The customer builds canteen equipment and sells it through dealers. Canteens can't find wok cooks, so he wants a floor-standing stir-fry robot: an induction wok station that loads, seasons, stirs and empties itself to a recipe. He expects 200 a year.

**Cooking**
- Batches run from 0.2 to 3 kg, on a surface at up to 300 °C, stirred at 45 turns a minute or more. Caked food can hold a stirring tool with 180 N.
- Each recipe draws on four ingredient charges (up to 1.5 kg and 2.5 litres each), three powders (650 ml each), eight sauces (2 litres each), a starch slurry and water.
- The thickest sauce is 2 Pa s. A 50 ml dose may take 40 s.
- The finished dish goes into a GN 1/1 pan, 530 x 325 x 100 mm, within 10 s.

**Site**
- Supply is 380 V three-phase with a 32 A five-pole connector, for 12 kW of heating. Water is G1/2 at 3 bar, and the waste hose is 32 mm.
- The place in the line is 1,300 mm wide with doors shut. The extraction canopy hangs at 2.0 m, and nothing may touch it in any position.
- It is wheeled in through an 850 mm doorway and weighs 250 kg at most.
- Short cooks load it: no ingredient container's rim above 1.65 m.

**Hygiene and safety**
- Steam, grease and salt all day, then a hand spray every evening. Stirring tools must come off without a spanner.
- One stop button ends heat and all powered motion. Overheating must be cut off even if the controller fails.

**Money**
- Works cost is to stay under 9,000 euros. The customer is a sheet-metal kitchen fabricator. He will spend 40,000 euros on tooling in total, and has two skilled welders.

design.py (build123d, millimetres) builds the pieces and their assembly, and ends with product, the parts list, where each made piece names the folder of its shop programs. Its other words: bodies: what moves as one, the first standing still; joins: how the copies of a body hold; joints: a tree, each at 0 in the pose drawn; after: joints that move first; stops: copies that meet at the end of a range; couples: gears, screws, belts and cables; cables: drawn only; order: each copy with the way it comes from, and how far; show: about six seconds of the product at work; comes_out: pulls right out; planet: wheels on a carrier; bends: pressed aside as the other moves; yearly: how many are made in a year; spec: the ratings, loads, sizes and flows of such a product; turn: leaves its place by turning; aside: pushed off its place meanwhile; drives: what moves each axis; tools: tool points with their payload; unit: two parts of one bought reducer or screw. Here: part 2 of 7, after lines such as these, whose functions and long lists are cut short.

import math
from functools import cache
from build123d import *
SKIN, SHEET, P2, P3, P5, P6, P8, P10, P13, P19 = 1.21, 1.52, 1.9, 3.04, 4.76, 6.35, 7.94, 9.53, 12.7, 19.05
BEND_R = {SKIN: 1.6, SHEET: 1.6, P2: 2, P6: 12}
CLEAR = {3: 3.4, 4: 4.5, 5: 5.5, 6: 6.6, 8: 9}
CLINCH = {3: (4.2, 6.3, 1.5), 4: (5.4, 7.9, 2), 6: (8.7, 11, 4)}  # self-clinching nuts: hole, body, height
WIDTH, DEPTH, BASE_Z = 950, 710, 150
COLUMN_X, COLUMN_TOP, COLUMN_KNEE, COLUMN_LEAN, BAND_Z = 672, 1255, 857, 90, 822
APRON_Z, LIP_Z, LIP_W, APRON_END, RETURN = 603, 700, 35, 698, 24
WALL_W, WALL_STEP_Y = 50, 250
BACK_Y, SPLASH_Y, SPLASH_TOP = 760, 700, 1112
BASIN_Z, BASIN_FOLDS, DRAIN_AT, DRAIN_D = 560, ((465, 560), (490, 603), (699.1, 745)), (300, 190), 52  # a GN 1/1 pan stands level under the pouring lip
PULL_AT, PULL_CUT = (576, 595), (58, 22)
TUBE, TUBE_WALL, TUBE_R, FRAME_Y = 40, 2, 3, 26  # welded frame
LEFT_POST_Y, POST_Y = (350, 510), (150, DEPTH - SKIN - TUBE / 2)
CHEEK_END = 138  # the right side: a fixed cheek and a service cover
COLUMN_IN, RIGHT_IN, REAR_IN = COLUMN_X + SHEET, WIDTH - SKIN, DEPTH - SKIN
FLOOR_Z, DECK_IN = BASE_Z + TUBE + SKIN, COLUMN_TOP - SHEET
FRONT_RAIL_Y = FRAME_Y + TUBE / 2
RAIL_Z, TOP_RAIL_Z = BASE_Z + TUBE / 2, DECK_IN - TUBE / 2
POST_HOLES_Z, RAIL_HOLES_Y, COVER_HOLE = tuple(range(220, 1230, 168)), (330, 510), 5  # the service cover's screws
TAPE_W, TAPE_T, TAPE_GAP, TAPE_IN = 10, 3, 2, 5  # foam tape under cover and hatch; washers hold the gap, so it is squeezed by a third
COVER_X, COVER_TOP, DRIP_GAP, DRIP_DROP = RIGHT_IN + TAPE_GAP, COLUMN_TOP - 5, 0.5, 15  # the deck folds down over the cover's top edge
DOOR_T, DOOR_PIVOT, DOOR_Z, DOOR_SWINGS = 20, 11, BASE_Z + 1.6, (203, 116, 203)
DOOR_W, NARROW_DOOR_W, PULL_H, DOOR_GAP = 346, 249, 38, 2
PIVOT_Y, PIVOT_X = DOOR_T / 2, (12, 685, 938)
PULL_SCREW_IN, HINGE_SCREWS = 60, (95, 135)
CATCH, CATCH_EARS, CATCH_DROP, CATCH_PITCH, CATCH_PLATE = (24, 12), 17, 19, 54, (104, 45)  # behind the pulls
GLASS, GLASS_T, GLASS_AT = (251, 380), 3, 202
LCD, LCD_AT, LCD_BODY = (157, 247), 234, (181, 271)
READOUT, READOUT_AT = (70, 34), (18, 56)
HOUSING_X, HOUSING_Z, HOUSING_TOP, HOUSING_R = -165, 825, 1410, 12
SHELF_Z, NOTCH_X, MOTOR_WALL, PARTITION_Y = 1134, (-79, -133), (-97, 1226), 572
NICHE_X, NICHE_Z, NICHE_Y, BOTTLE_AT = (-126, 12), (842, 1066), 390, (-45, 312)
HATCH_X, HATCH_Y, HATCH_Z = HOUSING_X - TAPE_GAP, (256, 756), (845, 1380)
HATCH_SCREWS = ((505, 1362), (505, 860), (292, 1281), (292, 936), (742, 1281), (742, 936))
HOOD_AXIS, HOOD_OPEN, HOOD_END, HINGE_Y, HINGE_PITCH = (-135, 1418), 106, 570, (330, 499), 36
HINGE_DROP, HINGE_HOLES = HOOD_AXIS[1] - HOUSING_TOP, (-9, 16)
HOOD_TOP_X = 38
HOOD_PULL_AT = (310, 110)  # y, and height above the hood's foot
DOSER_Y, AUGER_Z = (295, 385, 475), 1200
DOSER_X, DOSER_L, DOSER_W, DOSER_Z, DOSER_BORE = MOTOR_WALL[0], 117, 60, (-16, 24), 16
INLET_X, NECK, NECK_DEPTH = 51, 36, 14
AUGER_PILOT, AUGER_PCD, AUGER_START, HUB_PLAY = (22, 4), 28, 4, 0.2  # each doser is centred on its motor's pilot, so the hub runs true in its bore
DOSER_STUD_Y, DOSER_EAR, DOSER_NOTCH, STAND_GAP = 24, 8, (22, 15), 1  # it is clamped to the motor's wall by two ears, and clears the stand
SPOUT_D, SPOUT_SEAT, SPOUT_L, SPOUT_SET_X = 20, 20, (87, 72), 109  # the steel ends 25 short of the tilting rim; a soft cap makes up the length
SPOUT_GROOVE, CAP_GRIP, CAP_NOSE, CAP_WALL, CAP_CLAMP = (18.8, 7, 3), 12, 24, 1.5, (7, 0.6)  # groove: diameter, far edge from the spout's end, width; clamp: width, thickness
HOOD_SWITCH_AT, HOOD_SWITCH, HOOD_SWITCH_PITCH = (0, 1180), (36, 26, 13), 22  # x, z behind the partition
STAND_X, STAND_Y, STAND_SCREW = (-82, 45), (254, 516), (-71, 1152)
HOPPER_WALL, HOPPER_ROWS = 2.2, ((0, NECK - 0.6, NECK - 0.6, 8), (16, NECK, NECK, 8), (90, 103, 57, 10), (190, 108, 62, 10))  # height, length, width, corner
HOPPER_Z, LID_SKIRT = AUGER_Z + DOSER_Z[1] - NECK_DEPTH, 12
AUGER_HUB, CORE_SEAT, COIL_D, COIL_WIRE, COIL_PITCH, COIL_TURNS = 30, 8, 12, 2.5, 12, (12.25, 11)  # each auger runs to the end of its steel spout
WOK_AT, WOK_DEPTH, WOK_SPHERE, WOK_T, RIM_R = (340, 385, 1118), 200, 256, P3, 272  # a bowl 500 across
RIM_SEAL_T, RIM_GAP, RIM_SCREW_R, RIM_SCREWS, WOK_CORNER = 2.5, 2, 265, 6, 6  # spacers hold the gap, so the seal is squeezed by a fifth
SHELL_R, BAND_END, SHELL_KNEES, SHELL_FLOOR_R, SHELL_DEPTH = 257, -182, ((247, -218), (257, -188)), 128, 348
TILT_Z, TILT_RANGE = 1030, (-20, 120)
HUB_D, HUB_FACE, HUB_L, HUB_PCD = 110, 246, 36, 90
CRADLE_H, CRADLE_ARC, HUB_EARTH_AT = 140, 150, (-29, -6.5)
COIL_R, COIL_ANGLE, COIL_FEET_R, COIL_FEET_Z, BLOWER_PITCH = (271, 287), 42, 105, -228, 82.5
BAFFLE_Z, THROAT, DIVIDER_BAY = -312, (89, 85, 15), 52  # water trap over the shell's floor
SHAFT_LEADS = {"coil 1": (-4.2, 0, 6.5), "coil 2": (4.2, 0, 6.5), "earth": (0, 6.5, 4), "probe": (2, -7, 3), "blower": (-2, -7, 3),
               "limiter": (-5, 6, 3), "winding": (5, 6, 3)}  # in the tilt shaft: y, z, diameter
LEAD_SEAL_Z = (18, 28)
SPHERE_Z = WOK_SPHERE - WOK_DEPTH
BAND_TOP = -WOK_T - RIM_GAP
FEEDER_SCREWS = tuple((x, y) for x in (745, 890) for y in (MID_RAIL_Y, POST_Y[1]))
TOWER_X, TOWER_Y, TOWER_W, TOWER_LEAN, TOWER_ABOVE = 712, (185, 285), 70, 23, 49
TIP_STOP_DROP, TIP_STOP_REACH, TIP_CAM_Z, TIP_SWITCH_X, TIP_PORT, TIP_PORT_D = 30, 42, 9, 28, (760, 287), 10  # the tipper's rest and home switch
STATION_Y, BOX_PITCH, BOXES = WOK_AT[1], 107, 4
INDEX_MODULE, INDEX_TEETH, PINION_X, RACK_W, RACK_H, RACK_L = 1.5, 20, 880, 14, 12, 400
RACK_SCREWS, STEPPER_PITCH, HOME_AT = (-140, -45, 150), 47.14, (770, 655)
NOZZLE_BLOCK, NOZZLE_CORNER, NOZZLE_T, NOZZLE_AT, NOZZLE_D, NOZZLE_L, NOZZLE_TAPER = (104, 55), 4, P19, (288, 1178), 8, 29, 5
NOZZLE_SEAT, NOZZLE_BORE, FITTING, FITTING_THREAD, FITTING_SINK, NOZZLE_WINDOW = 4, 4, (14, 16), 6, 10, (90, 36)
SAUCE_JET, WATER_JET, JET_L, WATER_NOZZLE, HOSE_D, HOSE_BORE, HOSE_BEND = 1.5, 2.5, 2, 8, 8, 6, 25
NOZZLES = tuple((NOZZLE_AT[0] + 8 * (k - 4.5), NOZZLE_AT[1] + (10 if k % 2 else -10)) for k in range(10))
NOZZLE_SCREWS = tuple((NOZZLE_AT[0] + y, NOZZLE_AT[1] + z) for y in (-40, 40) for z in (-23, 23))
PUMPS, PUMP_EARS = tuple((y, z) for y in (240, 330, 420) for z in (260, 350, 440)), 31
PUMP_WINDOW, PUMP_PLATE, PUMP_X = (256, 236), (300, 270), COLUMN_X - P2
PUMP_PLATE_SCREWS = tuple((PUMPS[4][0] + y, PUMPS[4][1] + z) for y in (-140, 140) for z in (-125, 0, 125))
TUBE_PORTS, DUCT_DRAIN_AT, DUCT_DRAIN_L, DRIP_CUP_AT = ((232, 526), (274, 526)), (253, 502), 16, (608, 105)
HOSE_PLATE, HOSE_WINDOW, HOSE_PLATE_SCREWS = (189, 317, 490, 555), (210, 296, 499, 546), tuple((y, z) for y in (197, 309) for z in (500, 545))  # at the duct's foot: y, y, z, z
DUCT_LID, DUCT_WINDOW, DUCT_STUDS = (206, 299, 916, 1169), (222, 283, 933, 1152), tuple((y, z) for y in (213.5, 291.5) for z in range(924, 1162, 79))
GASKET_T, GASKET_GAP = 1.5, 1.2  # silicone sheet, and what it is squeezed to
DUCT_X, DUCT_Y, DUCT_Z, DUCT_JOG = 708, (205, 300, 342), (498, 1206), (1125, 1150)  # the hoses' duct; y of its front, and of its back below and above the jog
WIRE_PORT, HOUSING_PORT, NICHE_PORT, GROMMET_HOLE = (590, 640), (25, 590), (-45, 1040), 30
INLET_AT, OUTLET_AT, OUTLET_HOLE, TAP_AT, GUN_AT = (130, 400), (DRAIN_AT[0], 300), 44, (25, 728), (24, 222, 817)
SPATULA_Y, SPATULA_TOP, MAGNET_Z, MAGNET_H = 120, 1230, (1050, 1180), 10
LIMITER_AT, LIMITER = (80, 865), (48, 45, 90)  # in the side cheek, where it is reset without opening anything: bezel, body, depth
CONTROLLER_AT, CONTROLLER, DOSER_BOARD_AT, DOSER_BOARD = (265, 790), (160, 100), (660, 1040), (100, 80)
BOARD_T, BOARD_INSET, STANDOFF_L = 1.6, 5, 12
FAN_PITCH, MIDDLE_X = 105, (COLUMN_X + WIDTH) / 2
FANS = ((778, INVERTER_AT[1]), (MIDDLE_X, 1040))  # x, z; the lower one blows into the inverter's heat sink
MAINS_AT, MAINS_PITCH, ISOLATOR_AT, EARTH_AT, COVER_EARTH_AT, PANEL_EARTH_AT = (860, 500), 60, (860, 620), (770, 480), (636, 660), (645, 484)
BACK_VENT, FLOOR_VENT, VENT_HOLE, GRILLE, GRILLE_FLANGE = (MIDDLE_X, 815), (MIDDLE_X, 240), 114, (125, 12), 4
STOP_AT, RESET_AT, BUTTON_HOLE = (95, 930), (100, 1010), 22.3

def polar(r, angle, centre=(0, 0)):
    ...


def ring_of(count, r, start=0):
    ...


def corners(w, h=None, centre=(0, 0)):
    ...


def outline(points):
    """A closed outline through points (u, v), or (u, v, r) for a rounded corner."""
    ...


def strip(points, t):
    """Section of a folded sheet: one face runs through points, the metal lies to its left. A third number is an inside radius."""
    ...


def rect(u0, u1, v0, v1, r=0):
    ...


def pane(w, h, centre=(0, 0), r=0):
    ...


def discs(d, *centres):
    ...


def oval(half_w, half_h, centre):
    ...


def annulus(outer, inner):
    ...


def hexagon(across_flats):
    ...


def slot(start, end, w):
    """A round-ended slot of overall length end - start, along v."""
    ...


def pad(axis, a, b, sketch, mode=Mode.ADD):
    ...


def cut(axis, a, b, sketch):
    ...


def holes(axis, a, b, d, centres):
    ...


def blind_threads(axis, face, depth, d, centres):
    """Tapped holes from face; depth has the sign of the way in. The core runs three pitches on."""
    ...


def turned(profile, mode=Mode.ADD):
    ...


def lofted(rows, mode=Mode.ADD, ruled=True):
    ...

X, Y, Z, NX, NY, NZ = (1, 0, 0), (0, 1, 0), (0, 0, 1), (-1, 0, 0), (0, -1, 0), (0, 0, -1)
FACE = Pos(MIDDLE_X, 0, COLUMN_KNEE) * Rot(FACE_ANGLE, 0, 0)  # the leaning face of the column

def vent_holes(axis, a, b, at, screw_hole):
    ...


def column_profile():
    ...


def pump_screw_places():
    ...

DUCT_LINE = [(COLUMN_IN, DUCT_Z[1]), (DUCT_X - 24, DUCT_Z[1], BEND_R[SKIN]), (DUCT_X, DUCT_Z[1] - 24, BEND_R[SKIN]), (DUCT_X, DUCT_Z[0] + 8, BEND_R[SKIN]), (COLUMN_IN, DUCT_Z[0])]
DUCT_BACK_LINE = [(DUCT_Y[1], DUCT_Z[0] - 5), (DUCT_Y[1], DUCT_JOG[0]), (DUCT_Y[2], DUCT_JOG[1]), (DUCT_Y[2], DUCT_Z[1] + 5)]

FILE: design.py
def make_duct_lid():
    """Comes off by its knurled nuts, to lay the hoses and to brush the duct out."""
    with BuildPart() as part:
        pad("x", 0, SHEET, rect(*DUCT_LID, 5))
        holes("x", 0, SHEET, 5, DUCT_STUDS)
    return part.part


def make_gasket(outside, window, screws):
    with BuildPart() as part:
        pad("x", 0, GASKET_T, rect(*outside, 5))
        cut("x", 0, GASKET_T, rect(*window, 3))
        holes("x", 0, GASKET_T, CLEAR[4], screws)
    return part.part


def make_hose_plate():
    """Shuts the duct's foot from the cabinet's side, and carries the hoses' grommets and the drain."""
    with BuildPart() as part:
        pad("x", -SHEET, 0, rect(*HOSE_PLATE, 5))
        holes("x", -SHEET, 0, GROMMET_HOLE, TUBE_PORTS)
        holes("x", -SHEET, 0, HOSE_D + 0.1, [DUCT_DRAIN_AT])
        holes("x", -SHEET, 0, CLEAR[4], HOSE_PLATE_SCREWS)
    return part.part


def make_drip_cup():
    """Stands behind the middle door, clear of the pumps, and shows a leak in the duct."""
    with BuildPart() as part:
        turned([(0, 0), (38, 0, 2), (44, 105), (42.5, 105), (36.5, 1.5, 1), (0, 1.5)])
    return part.part


def bearing_plate_notch(half):
    cut("y", DUCT_Y[0], DUCT_Y[2], rect(COLUMN_X, COLUMN_IN + P10, TILT_Z - half, TILT_Z + half))


def make_duct_front():
    with BuildPart() as part:
        pad("y", DUCT_Y[0], DUCT_Y[0] + SKIN, outline(DUCT_LINE))
        bearing_plate_notch(57)
    return part.part


def make_duct_back():
    """Jogged to pass the tilt cartridge."""
    with BuildPart() as part:
        pad("x", COLUMN_IN, DUCT_X, strip(DUCT_BACK_LINE, SKIN))
        pad("y", DUCT_Y[0], DUCT_Y[2], outline(DUCT_LINE), Mode.INTERSECT)
        bearing_plate_notch(85.5)
    return part.part


def make_column_front():
    """Band, leaning face and deck in one sheet, with a drip edge over the side cover."""
    drip = COVER_X + SKIN + DRIP_GAP + SHEET
    with BuildPart() as part:
        pad("x", COLUMN_IN, RIGHT_IN, strip([(DEPTH, COLUMN_TOP), (COLUMN_LEAN, COLUMN_TOP), (0, COLUMN_KNEE), (0, BAND_Z), (RETURN, BAND_Z)], SHEET))
        pad("y", CHEEK_END + 0.5, DEPTH, strip([(drip, COLUMN_TOP - DRIP_DROP), (drip, COLUMN_TOP), (RIGHT_IN, COLUMN_TOP)], SHEET))
        for window in (pane(LCD_BODY[0] + 3, LCD_BODY[1] + 3, (0, LCD_AT), 2), pane(READOUT[0] + 13, READOUT[1] + 13, READOUT_AT, 2)):
            extrude(FACE * window, 2 * SHEET, both=True, mode=Mode.SUBTRACT)
        holes("z", BAND_Z, BAND_Z + SHEET, 6.4, [(PIVOT_X[2], PIVOT_Y)])
        holes("z", DECK_IN, COLUMN_TOP, 5, FEEDER_SCREWS)
        cut("z", DECK_IN, COLUMN_TOP, rect(COLUMN_X + 6, TIP_PORT[0] + 8, TOWER_Y[0] + 15, TIP_PORT[1] + 8, 4))
        cut("z", DECK_IN, COLUMN_TOP, pane(60, 60, (PINION_X, STATION_Y), 4))
        holes("z", DECK_IN, COLUMN_TOP, 16, [HOME_AT])
    return part.part


def make_stile():
    with BuildPart() as part:
        pad("z", LIP_Z, BAND_Z, strip([(COLUMN_IN, 0), (APRON_END, 0), (APRON_END, RETURN)], SHEET))
    return part.part


def make_inner_front():
    """Shuts the electrics off from the narrow door."""
    y = POST_Y[0] - TUBE / 2
    with BuildPart() as part:
        pad("x", COLUMN_IN, RIGHT_IN, strip([(y, FLOOR_Z), (y, BAND_Z + SKIN), (RETURN, BAND_Z + SKIN)], SKIN))
    return part.part


def make_side_cheek():
    with BuildPart() as part:
        pad("x", RIGHT_IN, WIDTH, outline([(FRAME_Y, BASE_Z), (CHEEK_END, BASE_Z), (CHEEK_END, COLUMN_TOP), *column_profile(), (0, BAND_Z, 3), (FRAME_Y, BAND_Z)]))
        holes("x", RIGHT_IN, WIDTH, BUTTON_HOLE, [STOP_AT, RESET_AT])
        cut("x", RIGHT_IN, WIDTH, pane(LIMITER[1], LIMITER[1], LIMITER_AT))  # IEC 61554 cut-out
    return part.part


def cover_screw_places():
    """On the two posts, then on the rails below and above."""
    return [*((y, z) for y in POST_Y for z in POST_HOLES_Z), *((y, z) for z in (RAIL_Z, TOP_RAIL_Z) for y in RAIL_HOLES_Y)]


def make_side_cover():
    with BuildPart() as part:
        pad("x", COVER_X, COVER_X + SKIN, rect(CHEEK_END + 1, DEPTH, BASE_Z, COVER_TOP, 2))
        holes("x", COVER_X, COVER_X + SKIN, COVER_HOLE, cover_screw_places())
        holes("x", COVER_X, COVER_X + SKIN, 6, [COVER_EARTH_AT])
    return part.part


def make_tape(rows, heights, inset):
    """A frame of foam tape, so far inside these y and z."""
    inside = lambda by: rect(rows[0] + by, rows[1] - by, heights[0] + by, heights[1] - by)
    with BuildPart() as part:
        pad("x", 0, TAPE_T, inside(inset))
        cut("x", 0, TAPE_T, inside(inset + TAPE_W))
    return part.part


def make_column_back():
    """With openings for the two fans and an outlet, each under a filter grille."""
    with BuildPart() as part:
        pad("y", REAR_IN, DEPTH, rect(COLUMN_IN, RIGHT_IN, BASE_Z, DECK_IN))
        for at in FANS:
            vent_holes("y", REAR_IN, DEPTH, at, CLEAR[4])
        vent_holes("y", REAR_IN, DEPTH, BACK_VENT, CLINCH[4][0])
        holes("y", REAR_IN, DEPTH, 52, [MAINS_AT])
        holes("y", REAR_IN, DEPTH, CLEAR[4], corners(MAINS_PITCH, centre=MAINS_AT))
        holes("y", REAR_IN, DEPTH, BUTTON_HOLE, [ISOLATOR_AT])
        holes("y", REAR_IN, DEPTH, 6, [EARTH_AT])
    return part.part


def make_grille():
    """Its louvres fall outward; the filter mat behind them is left out"""
    size, depth = GRILLE
    with BuildPart() as part:
        pad("z", 0, depth, pane(size, size, r=6))
        holes("z", 0, GRILLE_FLANGE, VENT_HOLE, [(0, 0)])
        for k in range(-4, 6):
            cut("x", -45, 45, outline([(10 * k - 4, GRILLE_FLANGE), (10 * k + 3, GRILLE_FLANGE), (10 * k - 5, depth), (10 * k - 12, depth)]))
        holes("z", 0, depth, CLEAR[4], corners(FAN_PITCH))
        holes("z", GRILLE_FLANGE, depth, 9, corners(FAN_PITCH))
    return part.part


@cache
def make_flush_pull():
    w, h = PULL_CUT
    with BuildPart() as part:
        pad("z", 0, 1.5, pane(w + 8, h + 8, r=5))
        pad("z", -18, 0, pane(w - 0.3, h - 0.3, r=3))
        lofted([(-SKIN - 4, pane(20, h - 0.4)), (-SKIN, pane(20, h + 1))])  # barbs
        cut("z", -16.5, 1.5, pane(w - 3.3, h - 3.3, r=2))
    return part.part


# ---- Doors: origin midway between the pivot holes, x along the width


@cache
def make_door(w, h):
    """A pan with pivot holes at both ends, so that it hangs either way."""
    x0, x1, y0, y1, back = -w / 2, w / 2, -PIVOT_Y, DOOR_T - PIVOT_Y, BEND_R[SKIN] + SKIN + 0.5
    with BuildPart() as part:
        pad("z", back, h - back, strip([(x0, y1), (x0, y0), (x1, y0), (x1, y1)], SKIN))
        pad("x", x0 + back, x1 - back, strip([(y1, h), (y0, h), (y0, 0), (y1, 0)], SKIN))
        holes("z", 0, SKIN, 6.3, [(x0 + DOOR_PIVOT, 0), (x1 - DOOR_PIVOT, 0)])
        holes("z", h - SKIN, h, CLEAR[4], [(x0 + PULL_SCREW_IN, 0), (x1 - PULL_SCREW_IN, 0)])
    return part.part


PULL_SECTION = [(-10, 0), (10, 0), (10, PULL_H), (-10, PULL_H), (-10, 24), (-7, 24), (-7, PULL_H - 6), (7, PULL_H - 6), (7, 5), (-10, 5)]


@cache
def make_door_pull(w):
    with BuildPart() as part:
        pad("x", -w / 2, w / 2, outline(PULL_SECTION))
        holes("z", 0, 5, 4, [(side * (w / 2 - PULL_SCREW_IN), 0) for side in (-1, 1)])
        holes("z", PULL_H - 6, PULL_H, 6, [(side * (w / 2 - DOOR_PIVOT), 0) for side in (-1, 1)])
    return part.part


def make_hinge_plate():
    """Carries the lower pivot; turned over for a right-hand door."""
    reach, rail = HINGE_SCREWS[1] + 10, FRONT_RAIL_Y - PIVOT_Y
    with BuildPart() as part:
        pad("z", -P8 / 2, P8 / 2, outline([(-11, -9, 5), (reach, -9, 5), (reach, rail + 10, 5), (HINGE_SCREWS[0] - 10, rail + 10, 5), (HINGE_SCREWS[0] - 10, 14, 5), (-11, 14, 5)]))
        holes("z", -P8, P8, 6, [(0, 0)])
        holes("z", -P8, P8, CLEAR[4], [(x, rail) for x in HINGE_SCREWS])
    return part.part


def make_catch():
    """z points from its plate to the door."""
    w, h = CATCH
    with BuildPart() as part:
        pad("z", 0, LIP_W - P3 - SKIN, pane(w, h, r=2))
        pad("z", 0, 3, pane(2 * CATCH_EARS + 10, h, r=2))
        holes("z", 0, 3, CLEAR[3], ring_of(2, CATCH_EARS))
    return part.part


def make_catch_plate():
    """One hangs from the basin for the pair of doors, one stands out from the column wall for the narrow door."""
    w, h = CATCH_PLATE
    with BuildPart() as part:
        pad("z", -P3, 0, rect(-w / 2, w / 2, -8, h - 8, 2))
        holes("z", -P3, 0, 3, [(x + u, 0) for x in (-CATCH_PITCH / 2, CATCH_PITCH / 2) for u in (-CATCH_EARS, CATCH_EARS)])
    return part.part


# ---- Screen: origin at the knee of the leaning face


def make_screen_glass():
    with BuildPart() as part:
        pad("z", 0, GLASS_T, pane(*GLASS, (0, GLASS_AT), 3))
        cut("z", 0, GLASS_T, pane(*LCD, (0, LCD_AT)))
        cut("z", 0, GLASS_T, pane(*READOUT, READOUT_AT))
    return part.part


def make_touch_computer():
    with BuildPart() as part:
        pad("z", 0, GLASS_T, pane(*LCD, (0, LCD_AT)))
        pad("z", -10, 0, pane(*LCD_BODY, (0, LCD_AT), 2))
        pad("z", -32, -10, pane(130, 150, (0, LCD_AT - 50), 4))
    return part.part


def make_readout():
    with BuildPart() as part:
        pad("z", 0, GLASS_T, pane(*READOUT, READOUT_AT))
        pad("z", -14, 0, pane(READOUT[0] + 10, READOUT[1] + 10, READOUT_AT, 2))
    return part.part


# ---- Powder unit: sheets drawn from the body's origin


def make_housing_shell():
    r, x0, x1 = HOUSING_R - SKIN, HOUSING_X, HOUSING_X + SKIN
    with BuildPart() as part:
        pad("y", WALL_STEP_Y + SKIN, BACK_Y - SKIN, strip([(WALL_W, HOUSING_TOP), (x0, HOUSING_TOP, r), (x0, HOUSING_Z, r), (WALL_W, HOUSING_Z)], SKIN))
        cut("z", HOUSING_TOP - SKIN, HOUSING_TOP, rect(NOTCH_X[1], WALL_W, WALL_STEP_Y, PARTITION_Y))
        holes("z", HOUSING_TOP - SKIN, HOUSING_TOP, CLEAR[4], [(HOOD_AXIS[0] + HINGE_HOLES[0], y) for y in hinge_screw_rows()])
        cut("x", x0, x1, outline([(304, 875, 15), (728, 875, 15), (728, 1346, 15), (304, 1346, 15), (304, 1255, 8), (268, 1240, 8), (268, 1160, 8), (304, 1145, 8)]))
        holes("x", x0, x1, CLINCH[4][0], HATCH_SCREWS)
        holes("z", HOUSING_Z, HOUSING_Z + SKIN, GROMMET_HOLE, [HOUSING_PORT])
    return part.part


def hinge_screw_rows():
    return [y + side * HINGE_PITCH / 2 for y in HINGE_Y for side in (-1, 1)]


def make_housing_front():
    with BuildPart() as part:
        pad("y", WALL_STEP_Y, WALL_STEP_Y + SKIN, outline([(HOUSING_X, HOUSING_Z, HOUSING_R), (WALL_W, HOUSING_Z), (WALL_W, SHELF_Z), (NOTCH_X[0], SHELF_Z),
                                                           (NOTCH_X[1], HOUSING_TOP), (HOUSING_X, HOUSING_TOP, HOUSING_R)]))
        cut("y", WALL_STEP_Y, WALL_STEP_Y + SKIN, rect(*NICHE_X, *NICHE_Z, 2))
    return part.part


def make_housing_back():
    with BuildPart() as part:
        pad("y", BACK_Y - SKIN, BACK_Y, outline([(HOUSING_X, HOUSING_Z, HOUSING_R), (WALL_W, HOUSING_Z), (WALL_W, HOUSING_TOP), (HOUSING_X, HOUSING_TOP, HOUSING_R)]))
    return part.part


def auger_motor_holes():
    return ring_of(4, AUGER_PCD / 2, 45)


def on_dosers(centres):
    return [(row + y, AUGER_Z + z) for row in DOSER_Y for y, z in centres]


def make_housing_shelf():
    """Wall toward the wok, shelf, motor wall and leaning wall in one sheet."""
    x, z = MOTOR_WALL
    with BuildPart() as part:
        pad("y", WALL_STEP_Y + SKIN, PARTITION_Y, strip([(WALL_W, HOUSING_Z + SKIN), (WALL_W, SHELF_Z), (x, SHELF_Z), (x, z), (NOTCH_X[1] + 0.2, HOUSING_TOP - SKIN)], SKIN))
        holes("x", x - SKIN, x, AUGER_PILOT[0] + 0.1, [(y, AUGER_Z) for y in DOSER_Y])
        holes("x", x - SKIN, x, CLEAR[3], on_dosers(auger_motor_holes()))
        holes("x", x - SKIN, x, 4, on_dosers(ring_of(2, DOSER_STUD_Y)))
    return part.part


def board_holes(size, centre=(0, 0)):
    return corners(size[0] - 2 * BOARD_INSET, size[1] - 2 * BOARD_INSET, centre)


def make_housing_wall():
    with BuildPart() as part:
        pad("x", WALL_W - SKIN, WALL_W, rect(PARTITION_Y, BACK_Y - SKIN, HOUSING_Z + SKIN, HOUSING_TOP - SKIN))
        holes("x", WALL_W - SKIN, WALL_W, 4.2, board_holes(DOSER_BOARD, DOSER_BOARD_AT))
    return part.part


def hood_switch_holes(centre=(0, 0)):
    return [(centre[0] + side * HOOD_SWITCH_PITCH / 2, centre[1]) for side in (-1, 1)]


def make_hood_switch():
    """The switch and its coded magnet have the same housing; they face each other through partition and cheek."""
    w, h, depth = HOOD_SWITCH
    with BuildPart() as part:
        pad("z", 0, depth, pane(w, h, r=2))
        holes("z", 0, depth, CLEAR[4], hood_switch_holes())
    return part.part


def make_housing_partition():
    with BuildPart() as part:
        pad("y", PARTITION_Y, PARTITION_Y + SKIN, rect(NOTCH_X[1], WALL_W - SKIN, SHELF_Z - SKIN, HOUSING_TOP - SKIN))
        holes("y", PARTITION_Y, PARTITION_Y + SKIN, 4, hood_switch_holes(HOOD_SWITCH_AT))
    return part.part


def make_niche():
    front = WALL_STEP_Y + SKIN
    with BuildPart() as part:
        pad("x", *NICHE_X, strip([(front, NICHE_Z[1]), (NICHE_Y, NICHE_Z[1]), (NICHE_Y, NICHE_Z[0]), (front, NICHE_Z[0])], SKIN))
        holes("y", NICHE_Y, NICHE_Y + SKIN, GROMMET_HOLE, [NICHE_PORT])
    return part.part


def make_niche_side():
    with BuildPart() as part:
        pad("x", 0, SKIN, rect(WALL_STEP_Y + SKIN, NICHE_Y + SKIN, NICHE_Z[0] - SKIN, NICHE_Z[1] + SKIN))
    return part.part


def make_hatch():
    with BuildPart() as part:
        pad("x", HATCH_X - SKIN, HATCH_X, rect(*HATCH_Y, *HATCH_Z, 3))
        holes("x", HATCH_X - SKIN, HATCH_X, CLEAR[4], HATCH_SCREWS)
    return part.part


def make_doser_stand():
    top, back = AUGER_Z + DOSER_Z[0] - STAND_GAP, BEND_R[P2] + P2 + 0.5
    with BuildPart() as part:
        pad("x", STAND_X[0], STAND_X[1] - back, strip([(STAND_Y[1], SHELF_Z), (STAND_Y[1], top), (STAND_Y[0], top), (STAND_Y[0], SHELF_Z)], P2))
        pad("y", STAND_Y[0] + back, STAND_Y[1] - back, strip([(STAND_X[1], SHELF_Z), (STAND_X[1], top), (STAND_X[0], top)], P2))
        holes("y", *STAND_Y, CLEAR[4], [STAND_SCREW])
    return part.part


def make_stand_lug():
    """Stands on the shelf inside each end of the doser stand and takes its screw."""
    x, z = STAND_SCREW
    with BuildPart() as part:
        pad("y", 0, P3, outline([(x - 10, SHELF_Z), (x + 10, SHELF_Z), (x + 10, z + 10, 4), (x - 10, z + 10, 4)]))
        holes("y", 0, P3, 4, [STAND_SCREW])
    return part.part


def hood_point(x, z):
    return x - HOOD_AXIS[0], z - HOOD_AXIS[1]


HOOD_FOOT, HOOD_SHOULDER = hood_point(WALL_W - 0.1, SHELF_Z + 2), hood_point(HOOD_TOP_X, HOUSING_TOP)
HOOD_WALL = Plane((HOOD_FOOT[0], 0, HOOD_FOOT[1]), x_dir=Y, z_dir=(HOOD_SHOULDER[1] - HOOD_FOOT[1], 0, HOOD_FOOT[0] - HOOD_SHOULDER[0]))


def make_hood_wrap():
    """Drawn shut, about the hinge; it is slotted to pass over the spouts."""
    with BuildPart() as part:
        pad("y", WALL_STEP_Y + SKIN, HOOD_END - SKIN, strip([HOOD_FOOT, (*HOOD_SHOULDER, HOUSING_R - SKIN), hood_point(NOTCH_X[1] + 2, HOUSING_TOP)], SKIN))
        for opening in (*(Pos(y, 0) * slot(-SPOUT_D, AUGER_Z - SHELF_Z + 14, SPOUT_D + 8) for y in DOSER_Y), pane(*PULL_CUT, HOOD_PULL_AT, 3)):
            extrude(HOOD_WALL * opening, 2 * SKIN, both=True, mode=Mode.SUBTRACT)
        holes("z", -HINGE_DROP - SKIN, -HINGE_DROP, CLEAR[4], [(HINGE_HOLES[1], y) for y in hinge_screw_rows()])
    return part.part


def make_hood_cheek(studs=()):
    """The rear one has studs for the hood switch's magnet."""
    with BuildPart() as part:
        pad("y", 0, SKIN, outline([hood_point(NOTCH_X[1] + 2, HOUSING_TOP), (*hood_point(HOOD_TOP_X, HOUSING_TOP), HOUSING_R), (*hood_point(WALL_W, SHELF_Z), 2), (*hood_point(NOTCH_X[0] + 2, SHELF_Z), 2)]))
        for at in studs:
            holes("y", 0, SKIN, 4, [hood_point(*at)])
    return part.part


def make_hinge_bar():
    """Backs the sheet under both hinges, on the housing and on the hood."""
    rows = hinge_screw_rows()
    with BuildPart() as part:
        pad("z", -P5, 0, rect(-8.5, 8.5, rows[0] - 12, rows[-1] + 12, 2))
        holes("z", -P5, 0, 4, [(0, y) for y in rows])
    return part.part


def make_hinge_leaf():
    with BuildPart() as part:
        pad("z", -HINGE_DROP, 2 - HINGE_DROP, rect(-15, 1, -25, 25, 1))
        for side in (-1, 1):
            pad("y", side * 8, side * 25, outline([(-4.5, -6), (1, -6), (4.5, -2, 2), (4.5, 4.5, 4.4), (-4.5, 4.5, 4.4)]))
        pad("y", -8, 8, discs(5))
        holes("z", -HINGE_DROP, 2 - HINGE_DROP, CLEAR[4], [(HINGE_HOLES[0], side * HINGE_PITCH / 2) for side in (-1, 1)])
    return part.part


def make_hinge_flap():
    """Drawn shut; its lug lands on the leaf when the hood is open."""
    with BuildPart() as part:
        pad("z", -HINGE_DROP, 2 - HINGE_DROP, rect(7, 23, -25, 25, 1))
        pad("y", -7.9, 7.9, discs(9))
        pad("y", -7.9, 7.9, outline([(0, -2), (7, -HINGE_DROP + 1), (10, -6), (2, 2)]))
        pad("y", -7.9, 7.9, Rot(0, 0, -HOOD_OPEN) * outline([(-3, 1), (-12, -4), (-12, 2 - HINGE_DROP), (-8, 2 - HINGE_DROP), (-2, -2)]))
        holes("y", -8, 8, 5, [(0, 0)])
        holes("z", -HINGE_DROP, 2 - HINGE_DROP, CLEAR[4], [(HINGE_HOLES[1], side * HINGE_PITCH / 2) for side in (-1, 1)])
    return part.part


HEAD_RECESS = (7.2, 2.5)  # for the heads of the motor's screws
REGISTER = (AUGER_PILOT[0] + 0.03, AUGER_PILOT[1] - SKIN + 0.7)


def make_doser():
    with BuildPart() as part:
        pad("x", 0, DOSER_L, rect(-DOSER_W / 2, DOSER_W / 2, *DOSER_Z))
        holes("x", 0, DOSER_L, DOSER_BORE, [(0, 0)])
        holes("x", 0, REGISTER[1], REGISTER[0], [(0, 0)])
        holes("x", 0, HEAD_RECESS[1], HEAD_RECESS[0], auger_motor_holes())
        holes("x", DOSER_L - SPOUT_SEAT, DOSER_L, SPOUT_D + 0.1, [(0, 0)])
        holes("z", 0, DOSER_Z[1], 4, [(SPOUT_SET_X, 0)])
        cut("z", DOSER_Z[1] - NECK_DEPTH, DOSER_Z[1], pane(NECK + 0.2, NECK + 0.2, (INLET_X, 0), 8))
        cut("z", 0, DOSER_Z[1], pane(NECK - 5, DOSER_BORE + 4, (INLET_X, 0), 6))
        for side in (-1, 1):
            cut("z", *DOSER_Z, pane(DOSER_NOTCH[0], 2 * DOSER_NOTCH[1], (DOSER_EAR + DOSER_NOTCH[0] / 2, side * DOSER_W / 2), 6))
        holes("x", 0, DOSER_EAR + 1, 5, ring_of(2, DOSER_STUD_Y))
    return part.part


def hopper_rows(wall):
    return [(z, pane(length - 2 * wall, w - 2 * wall, r=r - wall)) for z, length, w, r in HOPPER_ROWS]


def make_hopper():
    with BuildPart() as part:
        lofted(hopper_rows(0))
        lofted(hopper_rows(HOPPER_WALL), Mode.SUBTRACT)
    return part.part


def lid_body(wall):
    """The room under the lid, grown by wall."""
    (z, length, w, r), grow = HOPPER_ROWS[-1], 0.7 + wall
    with BuildPart() as body:
        lofted([(height, pane(length + 2 * (grow + draft), w + 2 * (grow + draft), r=r + grow + draft)) for height, draft in ((-LID_SKIRT, 0.25), (wall, 0))])
        fillet(body.faces().sort_by(Axis.Z)[-1].edges(), 0.6 + wall)
    return body.part


def make_hopper_lid():
    with BuildPart() as part:
        add(lid_body(2))
        add(lid_body(0), mode=Mode.SUBTRACT)
    return part.part


AUGER_CORE = COIL_D - COIL_WIRE
AUGER_HUB_PROFILE = [(4.01, 0, 0.3), (DOSER_BORE / 2 - HUB_PLAY, 0, 0.5), (DOSER_BORE / 2 - HUB_PLAY, AUGER_HUB, 0.5), (AUGER_CORE / 2 + 0.05, AUGER_HUB, 0.3),
                     (AUGER_CORE / 2 + 0.05, AUGER_HUB - CORE_SEAT), (0, AUGER_HUB - CORE_SEAT), (0, 18), (3.9, 18), (3.9, 17), (4.01, 17)]
CORE_L = tuple(CORE_SEAT + COIL_PITCH * turns + 3 for turns in COIL_TURNS)


def make_auger_hub():
    with BuildPart() as part:
        turned(AUGER_HUB_PROFILE)
        holes("x", 0, DOSER_BORE, 4, [(0, 8)])
    return part.part


def make_auger(turns):
    """A wire spiral, welded at each turn to a core that carries the torque."""
    with BuildPart() as part:
        path = Edge.make_helix(COIL_PITCH, COIL_PITCH * turns, COIL_D / 2)
        sweep(Plane.XZ * discs(COIL_WIRE, (COIL_D / 2, 0)), path, is_frenet=True)
    return part.part


@cache
def make_rod(d, length):
    with BuildPart() as part:
        pad("z", 0, length, discs(d))
    return part.part


def spout_profile(length):
    r, bore, (d, far, w) = SPOUT_D / 2, DOSER_BORE / 2, SPOUT_GROOVE
    return [(bore, 0), (r, 0), (r, length - far), (d / 2, length - far), (d / 2, length - far + w), (r, length - far + w), (r, length), (bore, length)]


def make_spout(length):
    """Grooved for the bead of its cap."""
    with BuildPart() as part:
        turned(spout_profile(length))
    return part.part


def make_spout_cap():
    """A soft nose that gives way to a finger. The powder pushes its four flaps open; they shut the steam out again. z = 0 at the end of the steel."""
    r, (d, far, w) = SPOUT_D / 2, SPOUT_GROOVE
    with BuildPart() as part:
        turned([(0, CAP_NOSE - 1), (r - 1, CAP_NOSE - 1), (r, 0), (r, w - far), (d / 2, w - far), (d / 2, 0.8 - far), (r, -far), (r, -CAP_GRIP),
                (r + CAP_WALL, -CAP_GRIP), (r + CAP_WALL, 0), (r + CAP_WALL - 1, CAP_NOSE, 0.5), (0, CAP_NOSE)])
        for size in ((DOSER_BORE, 0.3), (0.3, DOSER_BORE)):
            cut("z", CAP_NOSE - 1, CAP_NOSE, pane(*size))
    return part.part


def make_cap_clamp():
    """Its ear, on +x, is pinched until the band squeezes the cap by a fifth."""
    (w, t), d = CAP_CLAMP, SPOUT_D + 1.6 * CAP_WALL
    with BuildPart() as part:
        pad("z", -w / 2, w / 2, annulus(d + 2 * t, d))
        pad("z", -w / 2, w / 2, rect(d / 2, d / 2 + 3.5, -3, 3, 1))
        cut("z", -w / 2, w / 2, rect(d / 2 + t, d / 2 + 3.5 - t, t - 3, 3 - t, 0.5))
    return part.part

def make_auger_motor():
    with BuildPart() as part:
        pad("z", -27, 0, discs(36))
        pad("z", 0, AUGER_PILOT[1], discs(AUGER_PILOT[0]))
        pad("z", -61, -27, pane(42, 42, r=5))
        holes("z", -55, AUGER_PILOT[1], 8.1, [(0, 0)])
        holes("z", -52, -33, 22.6, [(0, 0)])
        holes("z", -7, 0, 3, auger_motor_holes())
    return part.part


def make_auger_rotor():
    with BuildPart() as part:
        turned([(0, -54.9), (4, -54.9), (4, -51.9), (11, -51.9), (11, -33.1), (4, -33.1), (4, 20, 0.5), (0, 20)])
        cut("z", 5, 20, rect(3.5, 5, -5, 5))
    return part.part


def make_bottle():
    with BuildPart() as part:
        turned([(0, 0), (50, 0, 5), (50, 135), (22, 155), (22, 162), (25, 162), (25, 178, 2), (5, 178), (5, 175), (20, 175), (20, 153), (48.5, 134), (48.5, 1.5, 4), (0, 1.5)])
    return part.part


# ---- Sauces, water and hand tools


def make_nozzle_block():
    """Each hose ends in a push-in fitting that is sunk into its back; the block comes off from outside, with the hoses."""
    with BuildPart() as part:
        pad("x", -NOZZLE_T, 0, pane(*NOZZLE_BLOCK, NOZZLE_AT, NOZZLE_CORNER))
        holes("x", -NOZZLE_T, NOZZLE_SEAT - NOZZLE_T, NOZZLE_D + 0.1, NOZZLES)
        holes("x", -NOZZLE_T, 0, FITTING_THREAD, NOZZLES)
        holes("x", -FITTING_SINK, 0, FITTING[0] + 0.5, NOZZLES)
        holes("x", -NOZZLE_T, 0, CLEAR[3], NOZZLE_SCREWS)
    return part.part


def nozzle_profile(jet):
    """The bore ends in its drill's cone, at a short jet."""
    r, bore, floor = NOZZLE_D / 2, NOZZLE_BORE / 2, NOZZLE_L - JET_L
    return [(bore, 0), (r, 0), (r, NOZZLE_L - NOZZLE_TAPER), (bore + 0.5, NOZZLE_L), (jet / 2, NOZZLE_L), (jet / 2, floor), (bore, floor - (bore - jet / 2) * math.tan(math.radians(20)))]


def make_nozzle(jet):
    with BuildPart() as part:
        turned(nozzle_profile(jet))
    return part.part


def make_hose_fitting():
    """Its collet grips 8 mm tube; it is screwed in by the hexagon in its throat."""
    (d, length), r, socket = FITTING, FITTING_THREAD / 2, HOSE_D / 2 + 0.05
    with BuildPart() as part:
        turned([(1, -4.5), (r, -4.5, 0.4), (r, 0), (d / 2, 0), (d / 2, length - 3), (5, length - 3), (5, length - 1), (6.5, length - 1), (6.5, length), (socket, length), (socket, 3), (1, 3)])
        cut("z", -4.5, 3, hexagon(3))
    return part.part


def make_pump_plate():
    """Comes out into the cabinet with all nine pumps and their leads."""
    with BuildPart() as part:
        pad("x", PUMP_X, COLUMN_X, pane(*PUMP_PLATE, PUMPS[4], 5))
        for at in PUMPS:
            cut("x", PUMP_X, COLUMN_X, pane(43.5, 43.5, at, 2))
        holes("x", PUMP_X, COLUMN_X, CLINCH[3][0], pump_screw_places())
        holes("x", PUMP_X, COLUMN_X, CLEAR[4], PUMP_PLATE_SCREWS)
    return part.part


def make_pump():
    """Peristaltic pump with its stepper and bus driver; z points out of the wall, y up."""
    with BuildPart() as part:
        pad("z", 0, 4, pane(2 * PUMP_EARS + 12, 50, r=8))
        pad("z", 4, 28, discs(52))
        pad("z", 4, 28, rect(-20, 20, 0, 33, 4))
        pad("z", 28, 40, discs(HOSE_BORE, (-12, 28), (12, 28)))
        pad("z", -38, 0, pane(42, 42, r=4))
        holes("z", 8, 28, 40, [(0, 0)])
        holes("z", -32, 8, 5.1, [(0, 0)])
        holes("z", -28, -8, 22.6, [(0, 0)])
        holes("z", 0, 4, CLEAR[3], [(-PUMP_EARS, 0), (PUMP_EARS, 0)])
    return part.part


def make_pump_rotor():
    with BuildPart() as part:
        turned([(0, -31.9), (2.5, -31.9), (2.5, -27.9), (11, -27.9), (11, -8.1), (2.5, -8.1), (2.5, 9), (15, 9), (15, 12), (0, 12)])
        pad("z", 12, 25, discs(13, (-11, 0), (11, 0)))
    return part.part


def make_tank():
    with BuildPart() as part:
        pad("z", 0, 185, pane(100, 150, r=14))
        pad("z", 185, 208, discs(46, (0, -40)))
        cut("z", 1.5, 183.5, pane(97, 147, r=12.5))
        holes("z", 183, 205, 40, [(0, -40)])
        holes("z", 205, 208, HOSE_D + 2, [(0, -40)])
    return part.part


def make_drain():
    """Welded under the basin, which so drains dry; its spigot takes 32 mm hose."""
    r = DRAIN_D / 2
    with BuildPart() as part:
        turned([(r - 3, 0), (r + 6, 0), (r + 6, -1.5), (r, -1.5), (r, -36), (16, -44), (16, -70, 1), (13, -70), (13, -42), (r - 3, -34)])
    return part.part


def make_strainer():
    r = DRAIN_D / 2 - 3.5
    with BuildPart() as part:
        turned([(0, -24), (r, -24), (r, 0), (r + 10, 0), (r + 10, 0.8), (r - 0.8, 0.8), (r - 0.8, -23.2), (0, -23.2)])
        holes("z", -24, -23, 5, [(0, 0), *ring_of(6, 8), *ring_of(12, 16)])
    return part.part


def make_inlet_nipple():
    """G1/2 at both ends, 44 long, 13 bore, 21.5 across flats."""
    with BuildPart() as part:
        turned([(6.5, -15.5), (10.5, -15.5, 1), (10.5, 0), (12.5, 0), (12.5, 5), (10.5, 5), (10.5, 28.5, 1), (6.5, 28.5)])
        for side in (-1, 1):
            cut("z", 0, 5, rect(side * 10.75, side * 15, -15, 15))
    return part.part


def make_water_valve():
    """Solenoid valve with flow meter and a free branch for the spray gun."""
    with BuildPart() as part:
        pad("z", 0, 18, hexagon(27))
        pad("z", 18, 90, discs(26))
        pad("z", 90, 98, discs(9.7))
        pad("y", 0, 48, pane(32, 34, (0, 66), 4))
        pad("x", -32, 0, discs(11, (0, 32)))
        holes("z", 0, 16, 21, [(0, 0)])
        holes("z", 16, 98, 5, [(0, 0)])
        holes("x", -32, 0, 6, [(0, 32)])
    return part.part


def make_flow_regulator():
    """G1/8 to 8 mm tube. It passes 1 litre a minute at any mains pressure, as a pump does."""
    with BuildPart() as part:
        pad("z", 0, 12, hexagon(17))
        turned([(0, 12), (8, 12), (8, 28, 0.5), (7, 28), (7, 40), (0, 40)])
        holes("z", 0, 9, 9.7, [(0, 0)])
        holes("z", 9, 40, 5, [(0, 0)])
    return part.part


def make_tap_socket():
    """G3/8 weld socket."""
    with BuildPart() as part:
        turned([(8.3, 3), (13, 3), (13, 0), (10, 0), (10, -16), (5.5, -16), (5.5, -30), (3, -30), (3, -12), (8.3, -12)])
    return part.part


def make_tap():
    with BuildPart() as part:
        turned([(3, -10), (8.3, -10), (8.3, 0), (12, 0), (12, 34), (14, 38), (14, 66), (10, 72), (10, 104), (12, 104), (12, 122, 2), (6, 122), (6, 134), (3, 134)])
        pad("y", 10, 24, discs(14, (0, 52)))
        pad("y", 24, 28, rect(-7, 7, 44, 100, 5))
    return part.part


def make_gun_holder():
    with BuildPart() as part:
        pad("x", -19, 19, strip([(-22, -55), (WALL_STEP_Y - GUN_AT[1], -55), (WALL_STEP_Y - GUN_AT[1], 0), (-22, 0)], P2))
        holes("z", -55, 0, 18.4, [(0, 0)])
    return part.part


def make_spray_gun():
    with BuildPart() as part:
        turned([(0, -60), (9, -60, 2), (9, 0), (16, 0), (19, 18), (19, 52, 6), (0, 52)])
        pad("y", -120, 0, discs(30, (0, 42)))
        pad("y", -142, -120, discs(15, (0, 46)))
        pad("x", -6, 6, outline([(8, 50), (6, 70, 8), (-45, 86, 20), (-110, 68), (-109, 64), (-45, 81, 18), (0, 66, 5), (0, 50)]))  # lever
    return part.part


def make_spatula():
    """Hand scraper, curved to the wok; origin at the top of the handle."""
    with BuildPart() as part:
        with BuildSketch(Plane.YZ) as blank:
            with BuildLine():
                Polyline((-66, -326), (-48, -316), (-27, -270), (-28, 0), (32, 0), (27, -275), (64, -322), (68, -338))
                ThreePointArc((68, -338), (118, -346), (162, -333))
                Line((162, -333), (170, -358))
                ThreePointArc((170, -358), (40, -387), (-66, -348))
                Line((-66, -348), (-66, -326))
            make_face()
            fillet(blank.vertices(), 4)
        extrude(amount=-P3)
        cut("x", -P3, 0, outline([(-20, -325, 5), (16, -325, 5), (-3, -283, 5)]))
    return part.part


def make_pot_magnet():
    with BuildPart() as part:
        turned([(0, -6), (1.5, -6), (1.5, 0), (12.5, 0), (12.5, MAGNET_H, 0.5), (0, MAGNET_H)])
    return part.part


# ---- Wok unit


def wok_section():
    """Half the bowl: a spherical cap that turns out into a flat rim. Gives the inside and the outside, each as the points of its bowl, its corner and its edge."""
    corner_z = -WOK_T - WOK_CORNER
    reach = WOK_SPHERE + WOK_T + WOK_CORNER
    slope = math.degrees(math.asin((SPHERE_Z - corner_z) / reach))
    corner = polar(reach, -slope, (0, SPHERE_Z))
    return [([polar(WOK_SPHERE + t, a, (0, SPHERE_Z)) for a in (-90, -50, -slope)], [polar(WOK_CORNER + WOK_T - t, a, corner) for a in (180 - slope, 130, 90)], (RIM_R, -t)) for t in (0, WOK_T)]


def make_wok():
    inside, outside = wok_section()
    with BuildPart() as part:
        with BuildSketch(Plane.XZ):
            with BuildLine():
                for bowl, corner, edge in (inside, outside):
                    ThreePointArc(*bowl)
                    ThreePointArc(*corner)
                    Line(corner[-1], edge)
                Line(inside[2], outside[2])
                Line(inside[0][0], outside[0][0])
            make_face()
        revolve(axis=Axis.Z)
        holes("z", -WOK_T, 0, CLEAR[4], ring_of(RIM_SCREWS, RIM_SCREW_R))
    return part.part


def make_rim_seal():
    with BuildPart() as part:
        pad("z", 0, RIM_SEAL_T, annulus(2 * RIM_R, 2 * SHELL_R))
        holes("z", 0, RIM_SEAL_T, 7.2, ring_of(RIM_SCREWS, RIM_SCREW_R))
    return part.part


def make_rim_ring():
    with BuildPart() as part:
        pad("z", -P5, 0, annulus(2 * RIM_R, 2 * SHELL_R + 0.2))
        holes("z", -P5, 0, 4, ring_of(RIM_SCREWS, RIM_SCREW_R))
    return part.part


def hub_window(inside):
    """Half the width of the hole for the hub, a mm of distance from the wok's axis: its edges stand square to the rolled sheet."""
    return math.tan(math.asin((HUB_D / 2 + 0.2) / inside))


def rolled(inside, t, low, high, arc):
    """A rolled sheet about z, centred on +x, with the hole for the hub."""
    revolve(Plane.XZ.rotated((0, 0, -arc / 2)) * rect(inside, inside + t, low, high), Axis.Z, arc)
    loft([Plane.YZ.offset(x) * oval(x * hub_window(inside), HUB_D / 2 + 0.2, (0, TILT_Z - WOK_AT[2])) for x in (inside - 12, inside + 12)], ruled=True, mode=Mode.SUBTRACT)


BAND_ARC = 359.95  # butt-welded seam


def make_band():
    with BuildPart() as part:
        rolled(SHELL_R - SKIN, SKIN, BAND_END, BAND_TOP, BAND_ARC)
    return part.part


def make_cradle():
    """Spreads the hub's load into the band."""
    middle = TILT_Z - WOK_AT[2]
    with BuildPart() as part:
        rolled(SHELL_R - SKIN - P3, P3, middle - CRADLE_H / 2, middle + CRADLE_H / 2, CRADLE_ARC)
    return part.part


VENT_D, VENT_RINGS, OUTLET_D = 10, ((30, 82), (36, 98), (42, 114)), 24
CONE_LINE = [(0, -SHELL_DEPTH), (SHELL_FLOOR_R, -SHELL_DEPTH, 8), *((*knee, 10) for knee in SHELL_KNEES), (SHELL_R, BAND_END)]


def vent_places():
    """Air enters by the front half of the shell's floor and leaves by the rear half; the holes keep clear of the divider and the coil's posts."""
    free = lambda at: abs(at[1]) > VENT_D and all(math.dist(at, post) > VENT_D + 4 for post in ring_of(4, COIL_FEET_R, 45))
    return [at for count, r in VENT_RINGS for at in ring_of(count, r, 180 / count) if free(at)]


def make_cone():
    with BuildPart() as part:
        revolve(Plane.XZ * strip(CONE_LINE, SKIN), Axis.Z)
        for d, centres in ((CLEAR[6], ring_of(4, COIL_FEET_R, 45)), (VENT_D, vent_places())):
            holes("z", -SHELL_DEPTH, SKIN - SHELL_DEPTH, d, centres)
    return part.part


def cone_inside(z):
    slope = (SHELL_KNEES[0][0] - SHELL_FLOOR_R) / (SHELL_KNEES[0][1] + SHELL_DEPTH)
    return SHELL_FLOOR_R + (z + SHELL_DEPTH) * slope - SKIN * math.hypot(1, slope)


def make_baffle():
    """A second floor that catches spray. Its outlets lie at the rear, above nearly all vents when the wok is tilted, and the blower's throat stands clear of the run-off."""
    with BuildPart() as part:
        pad("z", BAFFLE_Z, BAFFLE_Z + SKIN, annulus(2 * cone_inside(BAFFLE_Z), THROAT[1]))
        for d, centres in ((12.3, ring_of(4, COIL_FEET_R, 45)), (CLINCH[4][0], corners(BLOWER_PITCH)), (OUTLET_D, [polar(140, 90 + 12 * k) for k in range(-4, 5)])):
            holes("z", BAFFLE_Z, BAFFLE_Z + SKIN, d, centres)
    return part.part


def make_divider():
    """Stands under the baffle and parts the air that comes in from the air that leaves."""
    low, bay, reach = SKIN + 0.5 - SHELL_DEPTH, DIVIDER_BAY, cone_inside(BAFFLE_Z) - 1
    foot = cone_inside(low) - 4
    with BuildPart() as part:
        pad("z", low, BAFFLE_Z, strip([(-reach, 0), (-bay, 0), (-bay, bay), (bay, bay), (bay, 0), (reach, 0)], SKIN))
        pad("y", -bay, 2 * bay, outline([(-foot, low), (foot, low), (reach, BAFFLE_Z), (-reach, BAFFLE_Z)]), Mode.INTERSECT)
    return part.part


HUB_PROFILE = [(20, 0, 2), (HUB_D / 2, 0, 0.5), (HUB_D / 2, HUB_L, 1), (25.03, HUB_L, 0.5), (25.03, HUB_L - 6), (20, HUB_L - 6)]


def make_wok_hub():
    with BuildPart() as part:
        turned(HUB_PROFILE)
        holes("z", 0, HUB_L, CLEAR[8], ring_of(6, HUB_PCD / 2))
        holes("z", 0, 9, 14.5, ring_of(6, HUB_PCD / 2))
        blind_threads("z", 0, 10, 5, [HUB_EARTH_AT])
    return part.part


def make_lead_seal():
    """Cast into the hub round the seven leads, it shuts the shell off from the column."""
    with BuildPart() as part:
        pad("z", *LEAD_SEAL_Z, discs(2 * HUB_PROFILE[0][0] - 0.04))
        for y, z, d in SHAFT_LEADS.values():
            holes("z", *LEAD_SEAL_Z, d, [(-y, -z)])
    return part.part


def cap_section(inner, outer, start, end):
    with BuildSketch(Plane.XZ) as sketch:
        with BuildLine():
            arcs = [ThreePointArc(*(polar(r, a - 90, (0, SPHERE_Z)) for a in (start, (start + end) / 2, end))) for r in (inner, outer)]
            Line(arcs[0] @ 0, arcs[1] @ 0)
            Line(arcs[0] @ 1, arcs[1] @ 1)
        make_face()
    return sketch.sketch
